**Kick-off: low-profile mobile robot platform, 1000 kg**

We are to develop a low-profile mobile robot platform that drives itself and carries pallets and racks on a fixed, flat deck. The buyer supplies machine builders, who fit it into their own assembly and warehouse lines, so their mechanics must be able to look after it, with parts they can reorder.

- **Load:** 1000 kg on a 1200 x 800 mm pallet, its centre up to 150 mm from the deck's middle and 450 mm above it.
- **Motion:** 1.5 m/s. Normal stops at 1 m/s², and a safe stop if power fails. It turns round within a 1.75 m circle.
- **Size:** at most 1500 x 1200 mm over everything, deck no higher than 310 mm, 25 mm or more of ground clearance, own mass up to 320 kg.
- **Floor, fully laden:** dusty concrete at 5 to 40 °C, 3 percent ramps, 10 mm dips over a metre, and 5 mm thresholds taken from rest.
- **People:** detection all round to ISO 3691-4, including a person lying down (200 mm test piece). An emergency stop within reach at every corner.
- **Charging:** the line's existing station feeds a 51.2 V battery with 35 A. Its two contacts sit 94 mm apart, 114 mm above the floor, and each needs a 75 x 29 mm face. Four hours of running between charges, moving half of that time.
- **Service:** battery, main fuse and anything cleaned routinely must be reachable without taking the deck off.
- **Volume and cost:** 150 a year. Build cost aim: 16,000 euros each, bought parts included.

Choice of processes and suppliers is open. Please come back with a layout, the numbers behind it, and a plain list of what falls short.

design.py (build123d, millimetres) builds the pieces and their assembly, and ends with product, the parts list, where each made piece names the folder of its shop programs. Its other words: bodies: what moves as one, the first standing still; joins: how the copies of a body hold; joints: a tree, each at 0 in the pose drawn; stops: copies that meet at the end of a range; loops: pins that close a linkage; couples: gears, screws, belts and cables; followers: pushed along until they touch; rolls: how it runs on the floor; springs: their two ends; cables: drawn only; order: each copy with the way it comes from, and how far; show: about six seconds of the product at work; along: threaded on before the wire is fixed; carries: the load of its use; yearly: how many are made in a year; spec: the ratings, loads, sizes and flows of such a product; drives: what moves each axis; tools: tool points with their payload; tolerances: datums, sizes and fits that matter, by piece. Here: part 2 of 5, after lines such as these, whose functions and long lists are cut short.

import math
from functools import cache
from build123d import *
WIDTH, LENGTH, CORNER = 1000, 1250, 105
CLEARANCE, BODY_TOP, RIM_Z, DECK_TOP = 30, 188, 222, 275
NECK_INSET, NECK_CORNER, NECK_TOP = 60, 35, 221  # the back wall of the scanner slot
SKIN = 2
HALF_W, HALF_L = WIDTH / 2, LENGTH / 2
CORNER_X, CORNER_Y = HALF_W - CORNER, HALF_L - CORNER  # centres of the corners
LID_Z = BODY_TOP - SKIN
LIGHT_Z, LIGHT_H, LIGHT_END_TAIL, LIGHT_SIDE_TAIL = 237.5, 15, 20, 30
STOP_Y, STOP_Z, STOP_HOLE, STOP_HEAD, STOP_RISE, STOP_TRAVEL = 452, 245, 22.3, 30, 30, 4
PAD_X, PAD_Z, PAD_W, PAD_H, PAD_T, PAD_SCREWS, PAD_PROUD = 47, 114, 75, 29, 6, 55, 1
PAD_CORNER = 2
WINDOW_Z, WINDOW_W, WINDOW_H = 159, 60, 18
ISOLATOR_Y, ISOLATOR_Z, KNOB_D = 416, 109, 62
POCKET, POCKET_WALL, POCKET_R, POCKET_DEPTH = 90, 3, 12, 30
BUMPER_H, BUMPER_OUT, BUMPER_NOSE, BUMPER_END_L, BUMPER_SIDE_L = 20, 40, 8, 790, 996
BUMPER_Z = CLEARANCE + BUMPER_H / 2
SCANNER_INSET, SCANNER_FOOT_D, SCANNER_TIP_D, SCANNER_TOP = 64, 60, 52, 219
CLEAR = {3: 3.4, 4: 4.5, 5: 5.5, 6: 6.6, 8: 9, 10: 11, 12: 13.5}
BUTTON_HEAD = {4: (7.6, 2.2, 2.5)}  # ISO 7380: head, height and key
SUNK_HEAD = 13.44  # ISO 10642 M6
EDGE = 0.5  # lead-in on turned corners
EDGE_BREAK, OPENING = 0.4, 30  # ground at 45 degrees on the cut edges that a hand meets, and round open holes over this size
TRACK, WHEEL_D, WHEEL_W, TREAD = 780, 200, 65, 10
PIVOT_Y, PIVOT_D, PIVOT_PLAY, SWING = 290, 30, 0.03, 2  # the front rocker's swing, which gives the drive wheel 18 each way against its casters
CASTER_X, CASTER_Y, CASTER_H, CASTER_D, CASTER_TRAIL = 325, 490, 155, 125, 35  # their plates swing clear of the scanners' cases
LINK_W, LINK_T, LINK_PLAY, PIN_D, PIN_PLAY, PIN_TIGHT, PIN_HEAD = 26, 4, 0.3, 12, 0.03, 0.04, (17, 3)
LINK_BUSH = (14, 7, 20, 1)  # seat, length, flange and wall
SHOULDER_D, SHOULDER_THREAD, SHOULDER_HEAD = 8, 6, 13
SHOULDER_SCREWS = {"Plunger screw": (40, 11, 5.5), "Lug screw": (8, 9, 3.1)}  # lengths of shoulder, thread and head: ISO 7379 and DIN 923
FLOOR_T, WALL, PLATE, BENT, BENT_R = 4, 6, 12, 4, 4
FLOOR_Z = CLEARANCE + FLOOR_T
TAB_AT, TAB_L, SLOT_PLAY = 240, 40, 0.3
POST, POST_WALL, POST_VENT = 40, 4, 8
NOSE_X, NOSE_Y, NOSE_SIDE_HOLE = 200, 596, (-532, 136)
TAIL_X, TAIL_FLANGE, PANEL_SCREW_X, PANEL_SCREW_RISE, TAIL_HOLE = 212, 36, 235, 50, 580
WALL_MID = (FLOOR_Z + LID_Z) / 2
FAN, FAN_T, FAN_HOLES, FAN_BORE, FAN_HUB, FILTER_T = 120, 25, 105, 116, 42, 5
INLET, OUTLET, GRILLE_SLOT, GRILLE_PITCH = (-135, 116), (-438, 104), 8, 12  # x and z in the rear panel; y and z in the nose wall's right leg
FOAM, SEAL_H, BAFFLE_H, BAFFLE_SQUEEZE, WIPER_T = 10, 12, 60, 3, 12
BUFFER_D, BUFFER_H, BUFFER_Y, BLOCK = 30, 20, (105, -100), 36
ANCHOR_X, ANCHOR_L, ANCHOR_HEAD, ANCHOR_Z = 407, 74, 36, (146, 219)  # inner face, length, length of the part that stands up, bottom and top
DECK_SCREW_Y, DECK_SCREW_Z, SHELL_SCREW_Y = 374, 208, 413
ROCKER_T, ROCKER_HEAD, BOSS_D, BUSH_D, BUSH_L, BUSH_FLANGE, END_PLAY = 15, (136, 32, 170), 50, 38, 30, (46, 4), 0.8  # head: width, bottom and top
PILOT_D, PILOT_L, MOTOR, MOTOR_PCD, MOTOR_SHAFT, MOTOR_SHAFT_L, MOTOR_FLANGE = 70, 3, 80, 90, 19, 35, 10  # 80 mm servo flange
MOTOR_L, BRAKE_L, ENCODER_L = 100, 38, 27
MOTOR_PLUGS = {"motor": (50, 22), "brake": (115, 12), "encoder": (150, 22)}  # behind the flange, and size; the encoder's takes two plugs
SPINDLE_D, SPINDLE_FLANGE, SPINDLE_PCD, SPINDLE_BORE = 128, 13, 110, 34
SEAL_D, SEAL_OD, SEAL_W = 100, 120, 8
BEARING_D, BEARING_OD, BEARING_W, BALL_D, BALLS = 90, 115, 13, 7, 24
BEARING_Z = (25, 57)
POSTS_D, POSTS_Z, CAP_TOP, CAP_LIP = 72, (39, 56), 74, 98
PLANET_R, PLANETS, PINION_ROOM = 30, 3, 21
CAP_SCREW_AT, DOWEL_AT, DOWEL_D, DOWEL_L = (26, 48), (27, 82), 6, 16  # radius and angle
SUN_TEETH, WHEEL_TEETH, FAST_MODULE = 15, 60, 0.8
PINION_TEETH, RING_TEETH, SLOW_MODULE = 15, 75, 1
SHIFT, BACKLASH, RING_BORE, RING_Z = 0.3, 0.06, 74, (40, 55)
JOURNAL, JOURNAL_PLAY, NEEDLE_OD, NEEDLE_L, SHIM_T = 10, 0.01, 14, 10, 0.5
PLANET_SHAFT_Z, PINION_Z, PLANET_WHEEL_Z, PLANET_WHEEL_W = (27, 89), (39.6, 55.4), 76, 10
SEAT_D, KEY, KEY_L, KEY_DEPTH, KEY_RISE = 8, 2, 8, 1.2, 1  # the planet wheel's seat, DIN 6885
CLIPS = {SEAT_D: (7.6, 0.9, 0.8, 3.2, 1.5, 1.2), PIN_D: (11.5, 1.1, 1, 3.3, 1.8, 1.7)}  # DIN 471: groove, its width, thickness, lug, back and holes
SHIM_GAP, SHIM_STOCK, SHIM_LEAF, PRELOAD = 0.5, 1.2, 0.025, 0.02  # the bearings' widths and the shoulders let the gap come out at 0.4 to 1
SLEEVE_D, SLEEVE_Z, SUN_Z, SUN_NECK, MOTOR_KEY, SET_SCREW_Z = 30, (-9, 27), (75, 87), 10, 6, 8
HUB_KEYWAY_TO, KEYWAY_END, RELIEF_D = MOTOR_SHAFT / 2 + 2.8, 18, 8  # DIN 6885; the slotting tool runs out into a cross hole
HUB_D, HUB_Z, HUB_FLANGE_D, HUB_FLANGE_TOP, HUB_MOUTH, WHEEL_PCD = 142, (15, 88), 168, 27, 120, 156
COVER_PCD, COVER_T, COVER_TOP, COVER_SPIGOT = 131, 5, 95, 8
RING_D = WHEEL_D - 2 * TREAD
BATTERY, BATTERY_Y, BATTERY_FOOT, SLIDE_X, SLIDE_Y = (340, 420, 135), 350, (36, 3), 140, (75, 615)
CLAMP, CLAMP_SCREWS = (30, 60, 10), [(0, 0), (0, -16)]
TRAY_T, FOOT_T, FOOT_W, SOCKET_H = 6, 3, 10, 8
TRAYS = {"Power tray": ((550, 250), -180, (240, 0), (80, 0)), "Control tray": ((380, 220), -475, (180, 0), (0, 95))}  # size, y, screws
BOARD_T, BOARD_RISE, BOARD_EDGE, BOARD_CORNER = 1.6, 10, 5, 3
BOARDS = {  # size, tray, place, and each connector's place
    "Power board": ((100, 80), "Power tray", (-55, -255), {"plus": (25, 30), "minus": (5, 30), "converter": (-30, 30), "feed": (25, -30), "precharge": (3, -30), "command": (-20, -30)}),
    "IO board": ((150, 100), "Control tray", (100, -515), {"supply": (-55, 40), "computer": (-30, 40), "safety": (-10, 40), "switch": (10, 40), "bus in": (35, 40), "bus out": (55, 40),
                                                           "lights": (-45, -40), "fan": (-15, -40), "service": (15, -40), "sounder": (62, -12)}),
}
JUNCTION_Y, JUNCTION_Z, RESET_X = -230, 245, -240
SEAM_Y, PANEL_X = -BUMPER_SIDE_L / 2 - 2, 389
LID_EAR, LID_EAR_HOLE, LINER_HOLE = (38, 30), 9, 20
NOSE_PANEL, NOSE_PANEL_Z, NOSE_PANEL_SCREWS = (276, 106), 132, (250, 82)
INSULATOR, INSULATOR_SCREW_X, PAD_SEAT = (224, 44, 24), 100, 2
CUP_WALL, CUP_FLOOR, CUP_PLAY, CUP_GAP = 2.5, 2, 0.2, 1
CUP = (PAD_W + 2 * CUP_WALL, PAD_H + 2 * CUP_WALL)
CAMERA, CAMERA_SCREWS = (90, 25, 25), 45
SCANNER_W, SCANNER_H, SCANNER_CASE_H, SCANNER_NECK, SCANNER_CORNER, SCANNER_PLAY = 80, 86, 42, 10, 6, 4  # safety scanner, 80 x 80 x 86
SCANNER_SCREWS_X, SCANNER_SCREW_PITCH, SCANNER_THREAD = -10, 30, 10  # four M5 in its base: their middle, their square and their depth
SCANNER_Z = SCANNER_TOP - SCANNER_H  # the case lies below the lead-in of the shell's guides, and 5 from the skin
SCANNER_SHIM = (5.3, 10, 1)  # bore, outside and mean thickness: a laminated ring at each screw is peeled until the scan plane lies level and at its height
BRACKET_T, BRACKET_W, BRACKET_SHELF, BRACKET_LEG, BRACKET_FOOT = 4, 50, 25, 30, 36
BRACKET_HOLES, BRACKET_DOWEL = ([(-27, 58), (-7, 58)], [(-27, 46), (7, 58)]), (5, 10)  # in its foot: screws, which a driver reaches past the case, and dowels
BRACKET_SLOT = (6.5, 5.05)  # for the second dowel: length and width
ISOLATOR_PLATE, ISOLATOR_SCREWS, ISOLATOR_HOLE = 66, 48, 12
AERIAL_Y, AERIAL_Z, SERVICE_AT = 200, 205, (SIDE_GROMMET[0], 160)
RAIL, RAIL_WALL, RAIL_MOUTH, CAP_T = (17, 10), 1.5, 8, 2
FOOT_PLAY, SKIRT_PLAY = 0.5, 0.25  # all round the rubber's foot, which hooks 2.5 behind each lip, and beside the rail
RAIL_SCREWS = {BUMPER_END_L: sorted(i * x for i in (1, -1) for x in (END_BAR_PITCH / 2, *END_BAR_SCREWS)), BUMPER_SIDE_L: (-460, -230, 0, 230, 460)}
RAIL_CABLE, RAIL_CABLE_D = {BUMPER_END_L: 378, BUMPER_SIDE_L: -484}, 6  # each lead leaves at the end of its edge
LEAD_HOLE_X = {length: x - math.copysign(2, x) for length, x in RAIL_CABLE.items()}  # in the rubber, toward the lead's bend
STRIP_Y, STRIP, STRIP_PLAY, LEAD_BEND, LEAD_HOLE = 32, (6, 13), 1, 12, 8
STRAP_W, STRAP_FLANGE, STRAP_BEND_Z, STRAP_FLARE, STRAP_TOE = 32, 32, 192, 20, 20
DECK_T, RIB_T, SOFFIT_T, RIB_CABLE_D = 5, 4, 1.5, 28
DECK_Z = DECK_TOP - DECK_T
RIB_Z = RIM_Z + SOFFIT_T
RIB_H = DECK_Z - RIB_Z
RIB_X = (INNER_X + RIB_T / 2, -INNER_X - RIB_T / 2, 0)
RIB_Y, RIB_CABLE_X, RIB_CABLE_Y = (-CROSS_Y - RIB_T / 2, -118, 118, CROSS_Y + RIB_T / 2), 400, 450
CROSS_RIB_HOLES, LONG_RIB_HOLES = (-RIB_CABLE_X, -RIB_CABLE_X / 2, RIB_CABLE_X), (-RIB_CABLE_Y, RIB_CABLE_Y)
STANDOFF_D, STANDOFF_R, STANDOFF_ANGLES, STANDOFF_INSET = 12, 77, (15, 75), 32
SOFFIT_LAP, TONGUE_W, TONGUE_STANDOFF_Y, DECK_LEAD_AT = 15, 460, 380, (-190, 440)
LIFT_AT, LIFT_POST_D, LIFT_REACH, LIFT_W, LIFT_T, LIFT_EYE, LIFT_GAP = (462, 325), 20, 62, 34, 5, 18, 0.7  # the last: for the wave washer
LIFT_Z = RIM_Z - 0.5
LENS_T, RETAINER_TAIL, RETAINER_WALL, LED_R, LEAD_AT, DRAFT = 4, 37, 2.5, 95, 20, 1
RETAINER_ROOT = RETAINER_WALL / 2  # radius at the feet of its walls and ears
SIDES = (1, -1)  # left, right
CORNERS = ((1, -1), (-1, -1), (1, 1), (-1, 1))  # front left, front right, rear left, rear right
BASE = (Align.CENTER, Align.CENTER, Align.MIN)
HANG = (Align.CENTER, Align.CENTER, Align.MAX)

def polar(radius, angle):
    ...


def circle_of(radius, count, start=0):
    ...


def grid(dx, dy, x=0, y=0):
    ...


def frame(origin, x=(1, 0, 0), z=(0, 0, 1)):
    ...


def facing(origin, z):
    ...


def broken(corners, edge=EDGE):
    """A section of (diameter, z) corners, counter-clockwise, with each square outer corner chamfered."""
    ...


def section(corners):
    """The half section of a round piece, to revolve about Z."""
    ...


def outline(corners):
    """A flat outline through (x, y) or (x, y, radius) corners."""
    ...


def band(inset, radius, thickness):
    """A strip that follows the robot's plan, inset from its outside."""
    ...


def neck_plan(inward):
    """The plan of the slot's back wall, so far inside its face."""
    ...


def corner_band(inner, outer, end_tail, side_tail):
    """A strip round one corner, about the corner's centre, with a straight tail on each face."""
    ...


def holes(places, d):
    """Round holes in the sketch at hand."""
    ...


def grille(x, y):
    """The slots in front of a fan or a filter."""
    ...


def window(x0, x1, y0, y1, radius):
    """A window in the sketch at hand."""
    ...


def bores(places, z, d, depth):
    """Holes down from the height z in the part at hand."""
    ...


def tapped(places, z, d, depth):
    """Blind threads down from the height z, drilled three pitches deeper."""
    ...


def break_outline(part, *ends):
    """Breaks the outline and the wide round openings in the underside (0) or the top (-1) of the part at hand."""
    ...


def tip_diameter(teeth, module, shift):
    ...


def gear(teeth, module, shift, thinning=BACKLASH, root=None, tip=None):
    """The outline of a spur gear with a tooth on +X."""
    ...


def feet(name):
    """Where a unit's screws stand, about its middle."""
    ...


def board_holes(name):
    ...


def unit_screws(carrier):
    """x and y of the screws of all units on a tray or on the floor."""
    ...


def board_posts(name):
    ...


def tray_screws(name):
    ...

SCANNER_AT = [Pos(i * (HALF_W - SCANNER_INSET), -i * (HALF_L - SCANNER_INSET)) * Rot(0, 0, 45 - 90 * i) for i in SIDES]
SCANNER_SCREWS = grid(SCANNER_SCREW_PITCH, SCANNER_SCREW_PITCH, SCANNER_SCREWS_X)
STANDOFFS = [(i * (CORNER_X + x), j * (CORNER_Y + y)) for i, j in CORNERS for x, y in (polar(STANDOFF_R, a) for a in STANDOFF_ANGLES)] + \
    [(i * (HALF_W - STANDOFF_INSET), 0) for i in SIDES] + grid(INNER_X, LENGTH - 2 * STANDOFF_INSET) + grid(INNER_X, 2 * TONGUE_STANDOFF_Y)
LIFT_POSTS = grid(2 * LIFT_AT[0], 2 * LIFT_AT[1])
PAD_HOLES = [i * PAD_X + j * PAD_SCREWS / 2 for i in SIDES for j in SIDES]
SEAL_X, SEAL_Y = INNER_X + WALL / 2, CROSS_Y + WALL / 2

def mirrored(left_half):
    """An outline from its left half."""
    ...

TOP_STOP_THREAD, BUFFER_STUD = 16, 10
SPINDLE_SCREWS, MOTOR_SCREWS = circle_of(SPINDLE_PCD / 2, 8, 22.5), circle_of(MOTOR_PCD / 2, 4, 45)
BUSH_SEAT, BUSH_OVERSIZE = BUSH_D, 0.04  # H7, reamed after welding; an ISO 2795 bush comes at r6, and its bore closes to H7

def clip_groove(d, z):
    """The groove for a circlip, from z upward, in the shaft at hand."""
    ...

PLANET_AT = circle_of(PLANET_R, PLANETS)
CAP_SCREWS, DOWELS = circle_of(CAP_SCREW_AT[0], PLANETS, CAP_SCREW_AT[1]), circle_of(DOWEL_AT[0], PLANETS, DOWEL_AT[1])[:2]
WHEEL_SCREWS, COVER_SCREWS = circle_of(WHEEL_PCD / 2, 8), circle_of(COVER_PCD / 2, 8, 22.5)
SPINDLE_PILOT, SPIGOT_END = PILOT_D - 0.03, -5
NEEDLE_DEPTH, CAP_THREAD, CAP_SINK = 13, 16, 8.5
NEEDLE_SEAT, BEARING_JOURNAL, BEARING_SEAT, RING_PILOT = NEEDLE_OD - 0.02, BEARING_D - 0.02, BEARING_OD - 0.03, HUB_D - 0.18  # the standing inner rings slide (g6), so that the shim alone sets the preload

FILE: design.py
def spindle_section(stock=0):
    pilot, track, journal = (d + stock for d in (SPINDLE_PILOT, SEAL_D, BEARING_JOURNAL))  # these three are ground
    return broken([
        (SPINDLE_BORE, SPIGOT_END), (pilot, SPIGOT_END), (pilot, 0), (SPINDLE_D, 0), (SPINDLE_D, SPINDLE_FLANGE), (track, SPINDLE_FLANGE),
        (track, BEARING_Z[0] - 1.5), (SEAL_D - 2, BEARING_Z[0]), (journal, BEARING_Z[0]), (journal, POSTS_Z[0]), (POSTS_D, POSTS_Z[0]), (POSTS_D, POSTS_Z[1]), (SPINDLE_BORE, POSTS_Z[1])])


@cache
def make_spindle():
    with BuildPart() as spindle:
        revolve(section(spindle_section()), Axis.Z)
        bores(SPINDLE_SCREWS, SPINDLE_FLANGE, 8, SPINDLE_FLANGE)
        bores(PLANET_AT, POSTS_Z[1], PINION_ROOM, POSTS_Z[1] - POSTS_Z[0])
        bores(PLANET_AT, POSTS_Z[0], NEEDLE_SEAT, NEEDLE_DEPTH)
        tapped(CAP_SCREWS, POSTS_Z[1], 8, CAP_THREAD)
        bores(DOWELS, POSTS_Z[1], DOWEL_D, DOWEL_L / 2 + 1)
    return spindle.part


LIP_Z = BEARING_Z[1] + BEARING_W + SHIM_GAP  # a laminated shim under the lip, thicker than any gap, is peeled to the gap as measured plus the preload
CAP_SECTION = broken([(20, POSTS_Z[1]), (BEARING_JOURNAL, POSTS_Z[1]), (BEARING_JOURNAL, LIP_Z), (CAP_LIP, LIP_Z), (CAP_LIP, CAP_TOP), (20, CAP_TOP)])


@cache
def make_carrier_cap():
    with BuildPart() as cap:
        revolve(section(CAP_SECTION), Axis.Z)
        for places, d in ((PLANET_AT, NEEDLE_SEAT), (CAP_SCREWS, CLEAR[8]), (DOWELS, DOWEL_D)):
            bores(places, CAP_TOP, d, CAP_TOP - POSTS_Z[1])
        bores(CAP_SCREWS, CAP_TOP, 14, CAP_SINK)
    return cap.part


HUB_SHOULDER, COVER_THREAD = 107, 9
RING_GAPS = dict(teeth=RING_TEETH, module=SLOW_MODULE, shift=SHIFT, thinning=-BACKLASH, root=RING_BORE / 2 - 0.2, tip=SLOW_MODULE * (RING_TEETH / 2 + 1.25 + SHIFT))


def hub_section(stock=0):
    seat, mouth = BEARING_SEAT - stock, HUB_MOUTH - stock  # these are ground
    return broken([
        (SEAL_OD, HUB_Z[0]), (HUB_FLANGE_D, HUB_Z[0]), (HUB_FLANGE_D, HUB_FLANGE_TOP), (RING_PILOT, HUB_FLANGE_TOP), (RING_PILOT, HUB_Z[1]), (mouth, HUB_Z[1]),
        (mouth, CAP_TOP - 2), (seat, CAP_TOP - 2), (seat, BEARING_Z[1]), (HUB_SHOULDER, BEARING_Z[1]), (HUB_SHOULDER, RING_Z[1]), (RING_BORE, RING_Z[1]),
        (RING_BORE, RING_Z[0]), (HUB_SHOULDER, RING_Z[0]), (HUB_SHOULDER, BEARING_Z[0] + BEARING_W), (seat, BEARING_Z[0] + BEARING_W), (seat, HUB_Z[0] + SEAL_W + 0.5),
        (SEAL_OD, HUB_Z[0] + SEAL_W + 0.5)])


@cache
def make_hub():
    with BuildPart() as hub:
        revolve(section(hub_section()), Axis.Z)
        extrude(Pos(0, 0, RING_Z[0]) * gear(**RING_GAPS), amount=RING_Z[1] - RING_Z[0], dir=(0, 0, 1), mode=Mode.SUBTRACT)
        bores(WHEEL_SCREWS, HUB_FLANGE_TOP, 6, HUB_FLANGE_TOP - HUB_Z[0])
        tapped(COVER_SCREWS, HUB_Z[1], 4, COVER_THREAD)
    return hub.part


COVER_GROOVE = (HUB_MOUTH - 3.2, HUB_Z[1] - 5.4, HUB_Z[1] - 2.6)  # for a 2 mm O-ring: diameter, from, to
COVER_SECTION = broken([
    (0, COVER_TOP - 4), (HUB_MOUTH - 8, COVER_TOP - 4), (HUB_MOUTH - 8, HUB_Z[1] - COVER_SPIGOT), (HUB_MOUTH - 0.06, HUB_Z[1] - COVER_SPIGOT), (HUB_MOUTH - 0.06, HUB_Z[1]),
    (HUB_D - 1, HUB_Z[1]), (HUB_D - 1, HUB_Z[1] + COVER_T), (HUB_MOUTH, HUB_Z[1] + COVER_T), (HUB_MOUTH - 4, COVER_TOP), (0, COVER_TOP)])


@cache
def make_hub_cover():
    d, low, high = COVER_GROOVE
    with BuildPart() as cover:
        revolve(section(COVER_SECTION), Axis.Z)
        revolve(section([(d, low), (HUB_D, low), (HUB_D, high), (d, high)]), Axis.Z, mode=Mode.SUBTRACT)
        bores(COVER_SCREWS, HUB_Z[1] + COVER_T, CLEAR[4], COVER_T)
    return cover.part


RING_TOP, RING_SINK = HUB_Z[0] + WHEEL_W, 8
RING_SECTION = broken([(HUB_FLANGE_D + 1, HUB_Z[0]), (RING_D, HUB_Z[0]), (RING_D, RING_TOP), (HUB_D, RING_TOP), (HUB_D, HUB_FLANGE_TOP), (HUB_FLANGE_D + 1, HUB_FLANGE_TOP)])


@cache
def make_wheel_ring():
    with BuildPart() as ring:
        revolve(section(RING_SECTION), Axis.Z)
        bores(WHEEL_SCREWS, RING_TOP, CLEAR[6], RING_TOP - HUB_FLANGE_TOP)
        bores(WHEEL_SCREWS, RING_TOP, 11, RING_SINK)
    return ring.part


SUN_TIP, SLEEVE_FLOOR = tip_diameter(SUN_TEETH, FAST_MODULE, SHIFT), SLEEVE_Z[1] - 4
SLEEVE_BORE = MOTOR_SHAFT + 0.02


def sun_section(bore):
    return broken([(bore, SLEEVE_Z[0]), (SLEEVE_D, SLEEVE_Z[0]), (SLEEVE_D, SLEEVE_Z[1]), (14, SLEEVE_Z[1] + 8), (14, SUN_Z[0] - 20), (SUN_NECK, SUN_Z[0] - 16), (SUN_NECK, SUN_Z[0] - 4),
                   (SUN_TIP, SUN_Z[0]), (SUN_TIP, SUN_Z[1]), (0, SUN_Z[1]), (0, SLEEVE_FLOOR), (bore, SLEEVE_FLOOR)])


def hobbed(teeth, module, shift, low, high):
    """Cuts the gaps between the teeth out of the blank at hand."""
    gaps = Face(Wire.make_circle(tip_diameter(teeth, module, shift) / 2 + 1), [gear(teeth, module, shift, tip=tip_diameter(teeth, module, shift) / 2 + 0.05).outer_wire()])
    extrude(Pos(0, 0, low) * gaps, amount=high - low, dir=(0, 0, 1), mode=Mode.SUBTRACT)


@cache
def make_sun_pinion():
    with BuildPart() as sun:
        revolve(section(sun_section(SLEEVE_BORE)), Axis.Z)
        hobbed(SUN_TEETH, FAST_MODULE, SHIFT, SUN_Z[0] - 4, SUN_Z[1])
        with Locations((0, 0, SLEEVE_Z[0])):  # a closed keyway, whose roof keeps the motor's key in
            Box(MOTOR_KEY, HUB_KEYWAY_TO, KEYWAY_END - SLEEVE_Z[0], align=(Align.CENTER, Align.MIN, Align.MIN), mode=Mode.SUBTRACT)
        with Locations(facing((0, 0, KEYWAY_END), (0, 1, 0))):
            Cylinder(RELIEF_D / 2, SLEEVE_D, align=BASE, mode=Mode.SUBTRACT)
        with Locations(facing((0, 0, SET_SCREW_Z), (0, -1, 0))):
            Cylinder(2.5, SLEEVE_D, align=BASE, mode=Mode.SUBTRACT)
    return sun.part


PINION_TIP, JOURNAL_D = tip_diameter(PINION_TEETH, SLOW_MODULE, SHIFT), JOURNAL - JOURNAL_PLAY
CLIP_Z, KEY_Z = PLANET_WHEEL_Z + PLANET_WHEEL_W, PLANET_WHEEL_Z + PLANET_WHEEL_W / 2


def planet_section(stock=0):
    journal, seat, shoulder = JOURNAL_D + stock, SEAT_D + stock, PLANET_WHEEL_Z + stock / 2  # these are ground
    return broken([(0, PLANET_SHAFT_Z[0]), (journal, PLANET_SHAFT_Z[0]), (journal, PINION_Z[0]), (PINION_TIP, PINION_Z[0]), (PINION_TIP, PINION_Z[1]), (journal, PINION_Z[1]),
                   (journal, shoulder - 0.3), (journal - 0.4, shoulder), (seat, shoulder), (seat, PLANET_SHAFT_Z[1]), (0, PLANET_SHAFT_Z[1])])


@cache
def make_planet_shaft():
    with BuildPart() as shaft:
        revolve(section(planet_section()), Axis.Z)
        hobbed(PINION_TEETH, SLOW_MODULE, SHIFT, *PINION_Z)
        clip_groove(SEAT_D, CLIP_Z)
        with BuildSketch(Plane.YZ.offset(SEAT_D / 2 - KEY_DEPTH)):
            with Locations((0, KEY_Z)):
                SlotOverall(KEY_L, KEY, rotation=90)
        extrude(amount=KEY, mode=Mode.SUBTRACT)
    return shaft.part


WHEEL_TIP, KEYWAY_TO = tip_diameter(WHEEL_TEETH, FAST_MODULE, -SHIFT), SEAT_D / 2 + KEY_RISE
WHEEL_BORE, PULLER_HOLES, PULLER_D = SEAT_D - 0.015, circle_of(14, 2, 90), 6  # pressed on cold, with 5 kN, as far as the shaft's shoulder; the fit holds 20 Nm against a peak of 10


def planet_wheel_section(bore):
    return broken([(bore, 0), (WHEEL_TIP, 0), (WHEEL_TIP, PLANET_WHEEL_W), (bore, PLANET_WHEEL_W)], 0.3)


@cache
def make_planet_wheel():
    with BuildPart() as wheel:  # its key times it: the keyway, like the shaft's, lies under a tooth, so that the three planets share the load
        revolve(section(planet_wheel_section(WHEEL_BORE)), Axis.Z)
        hobbed(WHEEL_TEETH, FAST_MODULE, -SHIFT, 0, PLANET_WHEEL_W)
        Box(KEYWAY_TO, KEY, PLANET_WHEEL_W, align=(Align.MIN, Align.CENTER, Align.MIN), mode=Mode.SUBTRACT)
        bores(PULLER_HOLES, PLANET_WHEEL_W, PULLER_D, PLANET_WHEEL_W)
    return wheel.part


# ======== Shell: skins, edge bars, lid and slot liner, welded, ground flush and powder coated as one; it lifts off with its bumpers

SKIN_H = LID_Z - CLEARANCE


def rail_holes(length, way):
    """The holes behind a bumper rail, in the sketch at hand; way: which way the rail's x runs there."""
    with Locations(*[(x, BUMPER_Z) for x in RAIL_SCREWS[length]]):
        Circle(CLEAR[4] / 2)
    with Locations((way * RAIL_CABLE[length], BUMPER_Z)):
        Circle(RAIL_CABLE_D / 2 + 1)


def front_openings():
    with BuildSketch() as openings:
        rail_holes(BUMPER_END_L, -1)
        with Locations(*[(i * PAD_X, PAD_Z) for i in SIDES]):  # each pad stands in an insulating cup
            RectangleRounded(CUP[0] + 2 * CUP_GAP, CUP[1] + 2 * CUP_GAP, PAD_CORNER + CUP_WALL + CUP_GAP)
        with Locations((0, WINDOW_Z)):
            SlotOverall(WINDOW_W + 0.3, WINDOW_H + 0.3)
    return openings.sketch


def side_openings(side):
    with BuildSketch() as openings:
        rail_holes(BUMPER_SIDE_L, -side)
        if side > 0:
            with Locations((ISOLATOR_Y, ISOLATOR_Z)):
                RectangleRounded(POCKET - 2 * POCKET_WALL, POCKET - 2 * POCKET_WALL, POCKET_R - POCKET_WALL)
        else:
            with Locations(SERVICE_AT):
                Circle(STOP_HOLE / 2)
    return openings.sketch


@cache
def make_main_skin():
    with BuildPart() as skin:  # one strip round the front, the left side and three corners
        extrude(Pos(0, 0, CLEARANCE) * band(0, CORNER, SKIN), amount=SKIN_H)
        chamfer(skin.faces().sort_by(Axis.Z)[0].edges(), EDGE_BREAK)  # the shell is lifted by its lower edge
        with Locations((PANEL_X, SEAM_Y, CLEARANCE)):
            Box(WIDTH, LENGTH, SKIN_H, align=(Align.MAX, Align.MIN, Align.MIN), mode=Mode.SUBTRACT)
        extrude(Plane.XZ.offset(HALF_L) * front_openings(), amount=SKIN, both=True, mode=Mode.SUBTRACT)
        extrude(Plane.YZ.offset(HALF_W) * side_openings(1), amount=SKIN, both=True, mode=Mode.SUBTRACT)
        chamfer(skin.faces().sort_by(Axis.X)[-1].inner_wires().sort_by(SortBy.LENGTH)[-1].edges(), EDGE_BREAK)  # the mouth of the isolator's pocket
    return skin.part


@cache
def make_right_skin():
    with BuildPart() as skin:
        extrude(Pos(0, 0, CLEARANCE) * band(0, CORNER, SKIN), amount=SKIN_H)
        chamfer(skin.faces().sort_by(Axis.Z)[0].edges(), EDGE_BREAK)  # the shell is lifted by its lower edge
        with Locations((-PANEL_X, SEAM_Y, CLEARANCE)):
            Box(WIDTH, LENGTH, SKIN_H, align=(Align.MAX, Align.MIN, Align.MIN), mode=Mode.INTERSECT)
        extrude(Plane.YZ.offset(-HALF_W) * side_openings(-1), amount=SKIN, both=True, mode=Mode.SUBTRACT)
    return skin.part


PANEL_SCREWS = grid(2 * PANEL_SCREW_X, 2 * PANEL_SCREW_RISE, 0, WALL_MID)


@cache
def rear_panel_blank():
    with BuildPart() as panel:  # four screws free it with its bumper and the fan, for battery, main fuse and the deck's plugs
        with BuildSketch():
            with Locations((0, CLEARANCE)):
                Rectangle(2 * PANEL_X - 1, SKIN_H - 0.5, align=(Align.CENTER, Align.MIN))
            holes([(x, BUMPER_Z) for x in RAIL_SCREWS[BUMPER_END_L]], CLEAR[4])
            holes(PANEL_SCREWS, CLEAR[5])  # wide, to set the panel's gaps
            holes([(RAIL_CABLE[BUMPER_END_L], BUMPER_Z)], RAIL_CABLE_D + 2)
            add(grille(*INLET), mode=Mode.SUBTRACT)  # all cooling air comes in here, through a filter that lies on the outside
            holes(grid(FAN_HOLES, FAN_HOLES, *INLET), 4)
        extrude(amount=SKIN)
    return panel.part


@cache
def make_rear_panel():
    with BuildPart() as panel:
        add(rear_panel_blank())
        break_outline(panel, 0, -1)  # it is carried by its edges
    return panel.part


SHELL_SCREWS = grid(2 * ANCHOR_X + PLATE, 2 * SHELL_SCREW_Y)


@cache
def lid_blank():
    with BuildPart() as lid:
        with BuildSketch():
            RectangleRounded(WIDTH, LENGTH, CORNER)
            add(neck_plan(SKIN), mode=Mode.SUBTRACT)
            with Locations(*grid(WIDTH - 2 * (NECK_INSET + SKIN) - LID_EAR[0] + 6, 2 * SHELL_SCREW_Y)):  # four ears hold the shell on the anchors
                RectangleRounded(LID_EAR[0] + 6, LID_EAR[1], 5)
            holes(SHELL_SCREWS, LID_EAR_HOLE)
            holes([at.position for at in SCANNER_AT], SCANNER_FOOT_D + 2 * SCANNER_PLAY)
        extrude(amount=SKIN)
    return lid.part

@cache
def make_lid():
    with BuildPart() as lid:
        add(lid_blank())
        break_outline(lid, -1)  # its lower edge lies in the seam with the skins
    return lid.part


AERIAL_HOLE = 10.5


@cache
def make_slot_liner():
    with BuildPart() as liner:
        with BuildSketch():
            add(neck_plan(0))
            add(neck_plan(SKIN), mode=Mode.SUBTRACT)
            Rectangle(WIDTH, LENGTH, align=(Align.CENTER, Align.MAX), mode=Mode.INTERSECT)
        extrude(amount=NECK_TOP - BODY_TOP)
        with Locations(facing((HALF_W - NECK_INSET, -AERIAL_Y, AERIAL_Z - BODY_TOP), (1, 0, 0))):
            Hole(AERIAL_HOLE / 2, SKIN)
        with Locations(*[facing((i * (HALF_W - NECK_INSET), -DECK_SCREW_Y, DECK_SCREW_Z - BODY_TOP), (i, 0, 0)) for i in SIDES]):  # the deck's screws go in here, behind its rim
            Hole(LINER_HOLE / 2, SKIN)
    return liner.part


@cache
def make_pocket_wall():
    with BuildPart() as wall:
        with BuildSketch():
            RectangleRounded(POCKET, POCKET, POCKET_R)
            RectangleRounded(POCKET - 2 * POCKET_WALL, POCKET - 2 * POCKET_WALL, POCKET_R - POCKET_WALL, mode=Mode.SUBTRACT)
        extrude(amount=POCKET_DEPTH - SKIN)
    return wall.part


@cache
def make_pocket_floor():
    with BuildPart() as floor:
        with BuildSketch():
            RectangleRounded(POCKET, POCKET, POCKET_R)
            holes([(0, 0)], ISOLATOR_HOLE)
            holes(grid(ISOLATOR_SCREWS, ISOLATOR_SCREWS), CLEAR[4])  # switch front, holes 48 x 48
        extrude(amount=SKIN)
    return floor.part


WINDOW_LIP, WINDOW_LIP_T = 3, 1


@cache
def make_camera_window():
    with BuildPart() as pane:
        with BuildSketch():
            SlotOverall(WINDOW_W, WINDOW_H)
        extrude(amount=SKIN)
        with BuildSketch():  # a lip to glue it by
            SlotOverall(WINDOW_W + 2 * WINDOW_LIP, WINDOW_H + 2 * WINDOW_LIP)
        extrude(amount=-WINDOW_LIP_T)
    return pane.part


@cache
def make_charging_pad():
    with BuildPart() as pad:
        with BuildSketch():
            RectangleRounded(PAD_W, PAD_H, PAD_CORNER)
        extrude(amount=-PAD_T)
        with Locations(*[(i * PAD_SCREWS / 2, 0) for i in SIDES]):
            CounterSinkHole(CLEAR[6] / 2, SUNK_HEAD / 2, counter_sink_angle=90)
    return pad.part


LUG_WINDOW, CAMERA_PLUG = (2 * PAD_X + PAD_SCREWS + 24, PAD_Z - 25, PAD_Z + 17), 16  # the window keeps 5 from the live lugs: width, bottom and top
NOSE_SCREWS = grid(*NOSE_PANEL_SCREWS, 0, NOSE_PANEL_Z)


@cache
def make_nose_panel():
    with BuildPart() as panel:  # it holds pads and camera to the skin, so that they lift off with the shell
        with BuildSketch():
            with Locations((0, NOSE_PANEL_Z)):
                RectangleRounded(*NOSE_PANEL, 5)
            window(-LUG_WINDOW[0] / 2, LUG_WINDOW[0] / 2, *LUG_WINDOW[1:], 5)
            holes(NOSE_SCREWS, CLEAR[5])
            holes([(i * INSULATOR_SCREW_X, PAD_Z) for i in SIDES], 4)
            holes([(i * CAMERA_SCREWS / 2, WINDOW_Z) for i in SIDES], CLEAR[4])
            holes([(0, WINDOW_Z)], CAMERA_PLUG)
        extrude(amount=BENT)
    return panel.part


def stud_section(d, length):
    """A round post that is welded on by its foot."""
    return [(0, -length), (d, -length), (d, -EDGE), (d - 2 * EDGE, 0), (0, 0)]


NOSE_STANDOFF_SECTION = stud_section(STANDOFF_D, HALF_L - SKIN - NOSE_Y)


@cache
def make_nose_standoff():
    with BuildPart() as standoff:
        revolve(section(NOSE_STANDOFF_SECTION), Axis.Z)
        tapped([(0, 0)], 0, 5, STANDOFF_THREAD)
    return standoff.part


INSULATOR_SINK, INSULATOR_BORE, SEAT_PLAY, PAD_SLEEVE_D = 13, 10, 0.3, 9
INSULATOR_SCREWS, CUP_HOLES = [(i * INSULATOR_SCREW_X, 0) for i in SIDES], [(i * PAD_SCREWS / 2, 0) for i in SIDES]
CUP_H = CUP_FLOOR + PAD_T - PAD_PROUD


@cache
def make_pad_cup():
    with BuildPart() as cup:  # its rim lies flush with the skin, and keeps the pad off it
        with BuildSketch():
            RectangleRounded(*CUP, PAD_CORNER + CUP_WALL)
            holes(CUP_HOLES, PAD_SLEEVE_D + 0.2)
        extrude(amount=-CUP_H)
        with BuildSketch():
            RectangleRounded(PAD_W + 2 * CUP_PLAY, PAD_H + 2 * CUP_PLAY, PAD_CORNER + CUP_PLAY)
        extrude(amount=CUP_FLOOR - CUP_H, mode=Mode.SUBTRACT)
    return cup.part


@cache
def make_pad_insulator():
    with BuildPart() as insulator:
        with BuildSketch():
            RectangleRounded(*INSULATOR[:2], 6)
        extrude(amount=-INSULATOR[2])
        with BuildSketch():  # a groove across, which both cups lie in
            Rectangle(INSULATOR[0], CUP[1] + SEAT_PLAY)
        extrude(amount=-PAD_SEAT, mode=Mode.SUBTRACT)
        bores([(x, 0) for x in PAD_HOLES], 0, PAD_SLEEVE_D + 0.2, INSULATOR[2])
        bores(INSULATOR_SCREWS, 0, CLEAR[4], INSULATOR[2])
        bores(INSULATOR_SCREWS, 0, INSULATOR_BORE, INSULATOR_SINK)
    return insulator.part


PAD_SLEEVE_L = INSULATOR[2] - PAD_SEAT + CUP_FLOOR
PAD_SLEEVE_SECTION = [(CLEAR[6], 0), (PAD_SLEEVE_D, 0), (PAD_SLEEVE_D, PAD_SLEEVE_L), (CLEAR[6], PAD_SLEEVE_L)]


@cache
def make_pad_sleeve():
    with BuildPart() as sleeve:  # it carries the current and the screw's force from pad to lug
        revolve(section(PAD_SLEEVE_SECTION), Axis.Z)
    return sleeve.part


SHELF_Z = SCANNER_Z - SCANNER_SHIM[2]
BRACKET_H = SHELF_Z - FLOOR_Z


def dowel_slot():
    """The slot round a bracket's second dowel; it points at the first."""
    (x0, y0), (x1, y1) = BRACKET_HOLES[1]
    with BuildSketch() as slot:
        with Locations((x1, y1)):
            SlotOverall(*BRACKET_SLOT, rotation=math.degrees(math.atan2(y1 - y0, x1 - x0)))
    return slot.sketch


@cache
def make_scanner_bracket():
    leg, toe, t = BRACKET_LEG, BRACKET_LEG + BRACKET_FOOT, BRACKET_T
    side = outline([(-BRACKET_SHELF, BRACKET_H), (-BRACKET_SHELF, BRACKET_H - t), (leg, BRACKET_H - t, t), (leg, 0, 2 * t), (toe, 0), (toe, t), (leg + t, t, t), (leg + t, BRACKET_H, 2 * t)])
    with BuildPart() as bracket:
        extrude(Plane.YZ.offset(SCANNER_SCREWS_X) * side, amount=BRACKET_W / 2, both=True)
        bores(SCANNER_SCREWS, BRACKET_H, CLEAR[5], t)
        bores(BRACKET_HOLES[0], t, CLEAR[4], t)
        bores(BRACKET_HOLES[1][:1], t, BRACKET_DOWEL[0], t)  # one dowel places the scanner, in an H7 hole
        extrude(dowel_slot(), amount=t, mode=Mode.SUBTRACT)  # the other keeps its aim, in a slot that takes up the scatter of their distance
    return bracket.part


# ======== Bumpers: X runs along them, Y outward from the skin

def symmetric(upper_half):
    return upper_half + [(c[0], -c[1], *c[2:]) for c in upper_half[::-1]]


def rail_section():
    half, deep, t = RAIL[0] / 2, RAIL[1], RAIL_WALL
    return outline(symmetric([(t, half - t), (deep - t, half - t), (deep - t, RAIL_MOUTH / 2, 0.4), (deep, RAIL_MOUTH / 2, 0.4), (deep, half, 0.6), (0, half, 0.6)]))


def bumper_outline():
    return outline(symmetric([(BUMPER_OUT, BUMPER_H / 2, BUMPER_NOSE), (0, BUMPER_H / 2)]))


def bumper_section():
    half, deep, t, play = RAIL[0] / 2, RAIL[1], RAIL_WALL, FOOT_PLAY
    sole, foot, neck = t + BUTTON_HEAD[4][1] + play, half - t - play, RAIL_MOUTH / 2 - play
    with BuildSketch() as profile:
        add(bumper_outline())
        add(outline(symmetric([(sole, foot, 0.5), (deep - t - play, foot), (deep - t - play, neck), (deep, neck), (deep, half + SKIRT_PLAY), (-1, half + SKIRT_PLAY)])),
            mode=Mode.SUBTRACT)  # its T foot slides into the rail, over the screws' heads
        with Locations((19.5, 0)):  # a chamber that gives way after the switch has closed
            RectangleRounded(14, BUMPER_H - 5, 2, mode=Mode.SUBTRACT)
        with Locations((STRIP_Y, 0)):  # the contact strip's channel
            RectangleRounded(STRIP[0] + STRIP_PLAY, STRIP[1] + STRIP_PLAY, 3.3, mode=Mode.SUBTRACT)
    return profile.sketch


def bumper_rail(length):
    with BuildPart() as rail:
        extrude(Plane.YZ * rail_section(), amount=length / 2 - CAP_T, both=True)
        with Locations(*[facing((x, 0, 0), (0, 1, 0)) for x in RAIL_SCREWS[length]]):
            Hole(CLEAR[4] / 2, RAIL_WALL)
        with Locations(facing((RAIL_CABLE[length], 0, 0), (0, 1, 0))):
            Hole(RAIL_CABLE_D / 2, RAIL_WALL)
    return rail.part


def bumper_profile(length):
    with BuildPart() as profile:
        extrude(Plane.YZ * bumper_section(), amount=length / 2 - CAP_T, both=True)
        with Locations(facing((LEAD_HOLE_X[length], 0, 0), (0, 1, 0))):  # the strip's lead is tucked in here, from the channel's open end
            Hole(LEAD_HOLE / 2, STRIP_Y)
    return profile.part


@cache
def make_end_rail():
    return bumper_rail(BUMPER_END_L)


@cache
def make_side_rail():
    return bumper_rail(BUMPER_SIDE_L)


@cache
def make_end_bumper():
    return bumper_profile(BUMPER_END_L)


@cache
def make_side_bumper():
    return bumper_profile(BUMPER_SIDE_L)


@cache
def make_bumper_cap():
    with BuildPart() as cap:
        extrude(bumper_outline(), amount=CAP_T, dir=(0, 0, 1))
    return cap.part


# ======== Deck

@cache
def make_deck_plate():
    with BuildPart() as plate:
        with BuildSketch():
            RectangleRounded(WIDTH - 2 * SKIN, LENGTH - 2 * SKIN, CORNER - SKIN)  # it lies inside the rim
        extrude(amount=DECK_T)
    return plate.part


LIGHT_PLAY, RIM_SEAM = 0.3, (300, -400)  # x of the seam at the rear and y of that on the right


def rim_piece(mode):
    """The deck's rim less, or within, the part that lies between its two seams."""
    light = corner_band(CORNER - 10, CORNER + 10, LIGHT_END_TAIL + LIGHT_PLAY, LIGHT_SIDE_TAIL + LIGHT_PLAY)
    with BuildPart() as rim:
        extrude(band(0, CORNER, SKIN), amount=DECK_TOP - RIM_Z)
        break_outline(rim, 0, -1)  # the inner edges lie flush with deck plate and soffit, and stay square
        for i, j in CORNERS:
            extrude(frame((i * CORNER_X, j * CORNER_Y, LIGHT_Z - RIM_Z), (i, 0, 0), (0, 0, i * j)) * light, amount=(LIGHT_H + LIGHT_PLAY) / 2, both=True, mode=Mode.SUBTRACT)
        with Locations(*[facing((i * HALF_W, j * STOP_Y, STOP_Z - RIM_Z), (i, 0, 0)) for i, j in CORNERS], facing((RESET_X, HALF_L, STOP_Z - RIM_Z), (0, 1, 0))):
            Hole(STOP_HOLE / 2, SKIN)  # 22 mm panel devices
        with Locations(RIM_SEAM):
            Box(WIDTH, LENGTH, DECK_TOP, align=(Align.MAX, Align.MIN, Align.CENTER), mode=mode)
    return rim.part


@cache
def make_deck_rim():
    return rim_piece(Mode.SUBTRACT)


@cache
def make_right_rim():
    return rim_piece(Mode.INTERSECT)


def rib(length, slots, slot_y, cable_holes, tapped_holes=()):
    with BuildPart() as web:  # the ribs cross each other by half slots
        with BuildSketch():
            Rectangle(length - 2 * SKIN - 1, RIB_H, align=(Align.CENTER, Align.MIN))
            with Locations(*[(x, slot_y) for x in slots]):
                Rectangle(RIB_T + SLOT_PLAY, RIB_H + SLOT_PLAY, mode=Mode.SUBTRACT)
            holes([(x, STOP_Z - RIB_Z) for x in cable_holes], RIB_CABLE_D)
            for x in tapped_holes:
                holes([(x, JUNCTION_Z - RIB_Z)], 4)
        extrude(amount=RIB_T)
    return web.part


@cache
def make_long_rib():
    return rib(LENGTH, RIB_Y, 0, LONG_RIB_HOLES, [JUNCTION_Y + x for x, _ in feet("Deck junction")])


@cache
def make_cross_rib():
    return rib(WIDTH, RIB_X, RIB_H, CROSS_RIB_HOLES)


SPIGOT_HOLE, SPIGOT_DEPTH, SPIGOT_MOUTH, STANDOFF_THREAD = 19, 16, 27, 10


@cache
def make_deck_block():
    with BuildPart() as foot:  # it stands on a post, and its funnel finds the spigot there; drawn upside down
        Box(POST, POST, DECK_Z - RIM_Z, align=HANG)
        CounterSinkHole(SPIGOT_HOLE / 2, SPIGOT_MOUTH / 2, SPIGOT_DEPTH, counter_sink_angle=90)
    return foot.part


STRAP_L, STRAP_HOLE = DECK_Z - STRAP_BEND_Z, CLEAR[10]


@cache
def make_deck_strap():
    with BuildPart() as strap:  # X runs down from its flange under the deck plate, and Z outward; its flared toe leads it over the anchor
        side = outline([(0, 0, BENT_R + BENT), (STRAP_L, 0), (STRAP_L, BENT), (BENT, BENT, BENT_R), (BENT, STRAP_FLANGE), (0, STRAP_FLANGE)])
        extrude(Plane.XZ * side, amount=STRAP_W / 2, both=True)
        bores([(DECK_Z - DECK_SCREW_Z, 0)], BENT, STRAP_HOLE, BENT)
        revolve(strap.faces().sort_by(Axis.X)[-1], Axis((STRAP_L, 0, BENT + BENT_R), (0, -1, 0)), STRAP_FLARE)
        extrude(strap.faces().filter_by(GeomType.PLANE).sort_by(Axis.X)[-1], amount=STRAP_TOE)
    return strap.part


STANDOFF_FOOT = 18
STANDOFF_SECTION = [(0, -RIB_H), (STANDOFF_FOOT, -RIB_H), (STANDOFF_FOOT, 2.5 - RIB_H), (STANDOFF_FOOT - 1, 3 - RIB_H), (STANDOFF_D, 3 - RIB_H), (STANDOFF_D, -EDGE), (STANDOFF_D - 2 * EDGE, 0), (0, 0)]


@cache
def make_deck_standoff():
    with BuildPart() as standoff:
        revolve(section(STANDOFF_SECTION), Axis.Z)
        tapped([(0, 0)], 0, 4, STANDOFF_THREAD)
    return standoff.part


LIFT_POST_SECTION, LIFT_THREAD = stud_section(LIFT_POST_D, DECK_Z - LIFT_Z), 14
LIFT_SINK = SHOULDER_SCREWS["Lug screw"][0] - LIFT_T - LIFT_GAP


@cache
def make_lug_post():
    with BuildPart() as post:
        revolve(section(LIFT_POST_SECTION), Axis.Z)
        tapped([(0, 0)], 0, SHOULDER_THREAD, LIFT_THREAD)
        bores([(0, 0)], 0, SHOULDER_D + 0.1, LIFT_SINK)
    return post.part


@cache
def make_lifting_lug():
    with BuildPart() as lug:  # stowed under the deck's edge, over the scan plane; swung out, it takes a hoist's hook and bears up against the rim
        with BuildSketch():
            with Locations((LIFT_REACH / 2, 0)):
                SlotCenterToCenter(LIFT_REACH, LIFT_W)
            holes([(0, 0)], SHOULDER_D + 0.3)
            holes([(LIFT_REACH, 0)], LIFT_EYE)
        extrude(amount=LIFT_T)
    return lug.part


@cache
def make_soffit():
    with BuildPart() as soffit:  # the roof of the scanner slot
        with BuildSketch():
            RectangleRounded(WIDTH - 2 * SKIN - 1, LENGTH - 2 * SKIN - 1, CORNER - SKIN - 0.5)
            add(neck_plan(SOFFIT_LAP), mode=Mode.SUBTRACT)
            tongue = HALF_L - NECK_INSET - SEAL_Y - FOAM / 2
            with Locations(*[(0, j * (HALF_L - NECK_INSET - tongue / 2)) for j in SIDES]):  # two tongues roof the nose and the battery's bay
                RectangleRounded(TONGUE_W, tongue, 3)
            holes(STANDOFFS, CLEAR[4])
            holes(LIFT_POSTS, LIFT_POST_D + 1)
            holes([DECK_LEAD_AT], RIB_CABLE_D)
            with Locations(*grid(2 * (ANCHOR_X + PLATE), 2 * DECK_SCREW_Y)):  # it passes the straps' toes
                RectangleRounded(28, STRAP_W + 4, 3, mode=Mode.SUBTRACT)
        extrude(amount=SOFFIT_T)
    return soffit.part


@cache
def make_corner_lens():
    with BuildPart() as lens:
        extrude(corner_band(CORNER - LENS_T, CORNER, LIGHT_END_TAIL, LIGHT_SIDE_TAIL), amount=LIGHT_H / 2, both=True)
    return lens.part


EARS, EAR_BORE, EAR_H = [polar(STANDOFF_R, a) for a in STANDOFF_ANGLES], (13.6, 12.4), RIB_H - 3


@cache
def make_light_retainer():
    outer, lens, middle, t = CORNER - SKIN - 0.4, CORNER - LENS_T, LIGHT_Z - RIB_Z, RETAINER_WALL
    with BuildPart() as retainer:  # a tray on the soffit that carries LED strip and lens, held by two standoffs
        extrude(corner_band(STANDOFF_R - 11, outer, RETAINER_TAIL, RETAINER_TAIL), amount=t, taper=DRAFT)
        extrude(corner_band(lens - 1.5, outer - 0.2, RETAINER_TAIL - 0.5, RETAINER_TAIL - 0.5), amount=middle - LIGHT_H / 2 - 0.1, taper=DRAFT)  # the lens stands on this ledge
        extrude(corner_band(lens - 1.8, lens, RETAINER_TAIL - 1, RETAINER_TAIL - 1), amount=middle - 4.5, taper=DRAFT)  # and leans on this lip
        extrude(corner_band(LED_R - t, LED_R + 0.2, RETAINER_TAIL - 1, RETAINER_TAIL - 1), amount=middle + 8, taper=DRAFT)
        with BuildSketch(Plane.YZ.offset(LED_R - 1), Plane.XZ.offset(1 - LED_R)):  # notches for the leads
            with Locations((-LEAD_AT, middle + 4)):
                Trapezoid(9, 16, 87, rotation=180)
        extrude(amount=t, both=True, mode=Mode.SUBTRACT)
        with Locations(*EARS):
            Cone(*(d / 2 + 2 for d in EAR_BORE), EAR_H, align=BASE)
        floor = retainer.faces().filter_by(Plane.XY).filter_by_position(Axis.Z, t, t).sort_by(SortBy.AREA)[-1]
        fillet([edge for edge in floor.edges() if floor.outer_wire().distance_to(edge @ 0.5) > RETAINER_ROOT], RETAINER_ROOT)
        with Locations(*EARS):
            Cone(*(d / 2 for d in EAR_BORE), EAR_H, align=BASE, mode=Mode.SUBTRACT)
    return retainer.part


# ======== Trays, clamps and boards

def tray(name):
    size, y, *_ = TRAYS[name]
    with BuildPart() as plate:
        with BuildSketch():
            RectangleRounded(*size, 8)
            with Locations((0, -y)):
                holes(tray_screws(name), CLEAR[4])
                holes(unit_screws(name), 4)
                holes([place for board, (_, on, *_) in BOARDS.items() if on == name for place in board_posts(board)], 3)
        extrude(amount=TRAY_T)
    return plate.part


@cache
def make_power_tray():
    return tray("Power tray")


@cache
def make_control_tray():
    return tray("Control tray")


CLAMP_TAIL, CLAMP_SHANK, CLAMP_HEEL, CLAMP_TAPER, CLAMP_STEP = 26, 6, 20, 6, BATTERY_FOOT[1] + 0.5


@cache
def clamp_blank():
    half, toe = CLAMP[0] / 2, CLAMP[1] - CLAMP_TAIL
    with BuildPart() as blank:
        with BuildSketch():
            add(mirrored([(half, -CLAMP_TAIL, 2), (half, CLAMP_SHANK, 5), (half - CLAMP_TAPER, CLAMP_HEEL), (half - CLAMP_TAPER, toe, 2)]))
            holes(CLAMP_SCREWS, CLEAR[6])
        extrude(amount=CLAMP[2])
    return blank.part


@cache
def make_battery_clamp():
    with BuildPart() as clamp:  # its toe points along +Y; the battery's front foot slides under it, and is steered home by the tapered heel
        add(clamp_blank())
        with Locations((0, CLAMP_HEEL)):
            Box(CLAMP[0], CLAMP[1], CLAMP_STEP, align=(Align.CENTER, Align.MIN, Align.MIN), mode=Mode.SUBTRACT)
    return clamp.part


def circuit_board(name):
    with BuildPart() as board:
        with BuildSketch():
            RectangleRounded(*BOARDS[name][0], BOARD_CORNER)
            holes(board_holes(name), 3.2)
        extrude(amount=BOARD_T)
    return board.part


@cache
def make_power_board():
    return circuit_board("Power board")


@cache
def make_io_board():
    return circuit_board("IO board")


# ======== Bought: drive motor, bearings and seals

def motor_section():
    """The motor's square case, fluted for the screws."""
    with BuildSketch() as case:
        RectangleRounded(MOTOR, MOTOR, 6)
        with Locations(*grid(MOTOR, MOTOR)):
            RectangleRounded(30, 30, 6, mode=Mode.SUBTRACT)
    return case.sketch


def motor_body(start, length, plug):
    """A length of the motor's case, with its socket on top."""
    extrude(Plane.XY.offset(-start) * motor_section(), amount=-length)
    behind, size = MOTOR_PLUGS[plug]
    with Locations((0, MOTOR / 2, -behind)):
        Box(size, PLUG_H, size, align=(Align.CENTER, Align.MIN, Align.CENTER))


PLUG_H, ROTOR_D, ROTOR_Z, ROTOR_SHAFT = 14, 42, (-85, -22), 20


@cache
def make_motor_stator():
    with BuildPart() as stator:
        with BuildSketch():
            RectangleRounded(MOTOR, MOTOR, 8)
            holes(MOTOR_SCREWS, CLEAR[6])
        extrude(amount=-MOTOR_FLANGE)
        Cylinder(PILOT_D / 2 - 0.01, PILOT_L, align=BASE)
        motor_body(MOTOR_FLANGE, MOTOR_L - MOTOR_FLANGE, "motor")
        bores([(0, 0)], PILOT_L, ROTOR_SHAFT + 0.06, MOTOR_L + PILOT_L)
        bores([(0, 0)], ROTOR_Z[1] + 0.1, ROTOR_D + 1.5, ROTOR_Z[1] - ROTOR_Z[0] + 0.2)
    return stator.part


@cache
def make_motor_rotor():
    tail = -MOTOR_L - BRAKE_L - 12
    with BuildPart() as rotor:
        revolve(section(broken([(0, tail), (ROTOR_SHAFT, tail), (ROTOR_SHAFT, ROTOR_Z[0]), (ROTOR_D, ROTOR_Z[0]), (ROTOR_D, ROTOR_Z[1]), (ROTOR_SHAFT, ROTOR_Z[1]), (ROTOR_SHAFT, PILOT_L),
                                (MOTOR_SHAFT, PILOT_L), (MOTOR_SHAFT, MOTOR_SHAFT_L), (0, MOTOR_SHAFT_L)])), Axis.Z)
        with BuildSketch(Plane.XZ):  # its key, DIN 6885 6 x 6 x 22
            with Locations((0, 19)):
                SlotOverall(22, MOTOR_KEY - 0.02, rotation=90)
        extrude(amount=-MOTOR_SHAFT / 2 - 2.5)
    return rotor.part


@cache
def make_motor_brake():
    with BuildPart() as brake:
        motor_body(MOTOR_L, BRAKE_L, "brake")
        bores([(0, 0)], -MOTOR_L, ROTOR_SHAFT + 0.5, BRAKE_L)
    return brake.part


@cache
def make_motor_encoder():
    with BuildPart() as encoder:
        motor_body(MOTOR_L + BRAKE_L, ENCODER_L, "encoder")
        bores([(0, 0)], -MOTOR_L - BRAKE_L, ROTOR_SHAFT + 0.5, 14)
    return encoder.part


BALL_CIRCLE = (BEARING_D + BEARING_OD) / 2


def bearing_ring(bore, outside):
    with BuildPart() as ring:
        revolve(section(broken([(bore, 0), (outside, 0), (outside, BEARING_W), (bore, BEARING_W)], 0.6)), Axis.Z)
        with Locations((0, 0, BEARING_W / 2)):
            Torus(BALL_CIRCLE / 2, BALL_D / 2 + 0.05, mode=Mode.SUBTRACT)
    return ring.part


@cache
def make_bearing_outer_ring():
    return bearing_ring(BALL_CIRCLE + 0.6 * BALL_D, BEARING_OD)


@cache
def make_bearing_inner_ring():
    return bearing_ring(BEARING_D, BALL_CIRCLE - 0.6 * BALL_D)


@cache
def make_bearing_balls():
    with BuildPart() as balls:
        revolve(section([(BALL_CIRCLE - 2, 4.5), (BALL_CIRCLE + 2, 4.5), (BALL_CIRCLE + 2, BEARING_W - 1.5), (BALL_CIRCLE - 2, BEARING_W - 1.5)]), Axis.Z)  # the cage
        with Locations((0, 0, BEARING_W / 2)):
            with PolarLocations(BALL_CIRCLE / 2, BALLS):
                Sphere(BALL_D / 2)
    return balls.part


def ring(corners):
    with BuildPart() as part:
        revolve(section(corners), Axis.Z)
    return part.part


@cache
def make_washer(bore, outside, thickness):
    return ring([(bore, 0), (outside, 0), (outside, thickness), (bore, thickness)])


@cache
def make_hub_seal():
    return ring([(SEAL_D + 2, 0), (SEAL_OD, 0), (SEAL_OD, SEAL_W), (SEAL_OD - 4, SEAL_W), (SEAL_OD - 4, 2), (SEAL_D + 6, 2), (SEAL_D + 6, SEAL_W - 1), (SEAL_D, SEAL_W - 1.5), (SEAL_D, SEAL_W - 2.5)])


@cache
def make_needle_bearing():
    return ring(broken([(JOURNAL + 0.02, 0), (NEEDLE_OD, 0), (NEEDLE_OD, NEEDLE_L), (JOURNAL + 0.02, NEEDLE_L)], 0.3))


@cache
def make_pivot_bush():
    flange, t = BUSH_FLANGE
    return ring(broken([(PIVOT_D + 0.02, t - BUSH_L), (BUSH_D + BUSH_OVERSIZE, t - BUSH_L), (BUSH_D + BUSH_OVERSIZE, 0), (flange, 0), (flange, t), (PIVOT_D + 0.02, t)], 0.6))


@cache
def make_link_bush():
    seat, length, flange, t = LINK_BUSH
    return ring([(PIN_D + 0.02, t - length), (seat - 0.4, t - length), (seat + 0.03, t - length + 0.6), (seat + 0.03, 0), (flange, 0), (flange, t), (PIN_D + 1, t), (PIN_D + 0.02, t - 0.5)])


@cache
def make_o_ring(bore, cord):
    with BuildPart() as seal:
        Torus((bore + cord) / 2, cord / 2)
    return seal.part


@cache
def make_drive_tyre():
    inside, outside, half = RING_D / 2 + 0.05, WHEEL_D / 2, WHEEL_W / 2
    with BuildPart() as tread:
        revolve(Plane.XZ * outline([(inside, -half), (outside, -half, 5), (outside, half, 5), (inside, half)]), Axis.Z)
    return tread.part


@cache
def make_circlip(d):
    groove, _, thickness, lug, back, hole = CLIPS[d]
    gap, end = d / 4, groove / 2 + lug
    with BuildPart() as clip:
        with BuildSketch():
            with Locations((0, 0.2 * back)):
                Circle(groove / 2 + 0.8 * back)
            with Locations((0, -end)):
                RectangleRounded(gap + 2 * hole + 3, lug + 1.5, 1, align=(Align.CENTER, Align.MIN))
            Circle(groove / 2, mode=Mode.SUBTRACT)
            Rectangle(gap, d, align=(Align.CENTER, Align.MAX), mode=Mode.SUBTRACT)
            holes([(i * (gap + hole + 1.5) / 2, lug / 2 - end) for i in SIDES], hole)
        extrude(amount=thickness)
    return clip.part

@cache
def make_planet_key():
    with BuildPart() as key:
        with BuildSketch():
            SlotOverall(KEY_L - 0.05, KEY - 0.01)
        extrude(amount=KEY)
    return key.part


@cache
def make_rocker_buffer():
    return ring([(0, -BUFFER_STUD), (8, -BUFFER_STUD), (8, 0), (BUFFER_D, 0), (BUFFER_D, BUFFER_H), (0, BUFFER_H)])


# ======== Bought: twin-wheel caster, from the top of its plate

RACE_D, RACE_Z, KINGPIN, CROWN_Z, CASTER_AXLE, CASTER_CORE = 92, -13, (24, 36, -22, -26), -28, 20, 105
CASTER_AXLE_Z = CASTER_D / 2 - CASTER_H
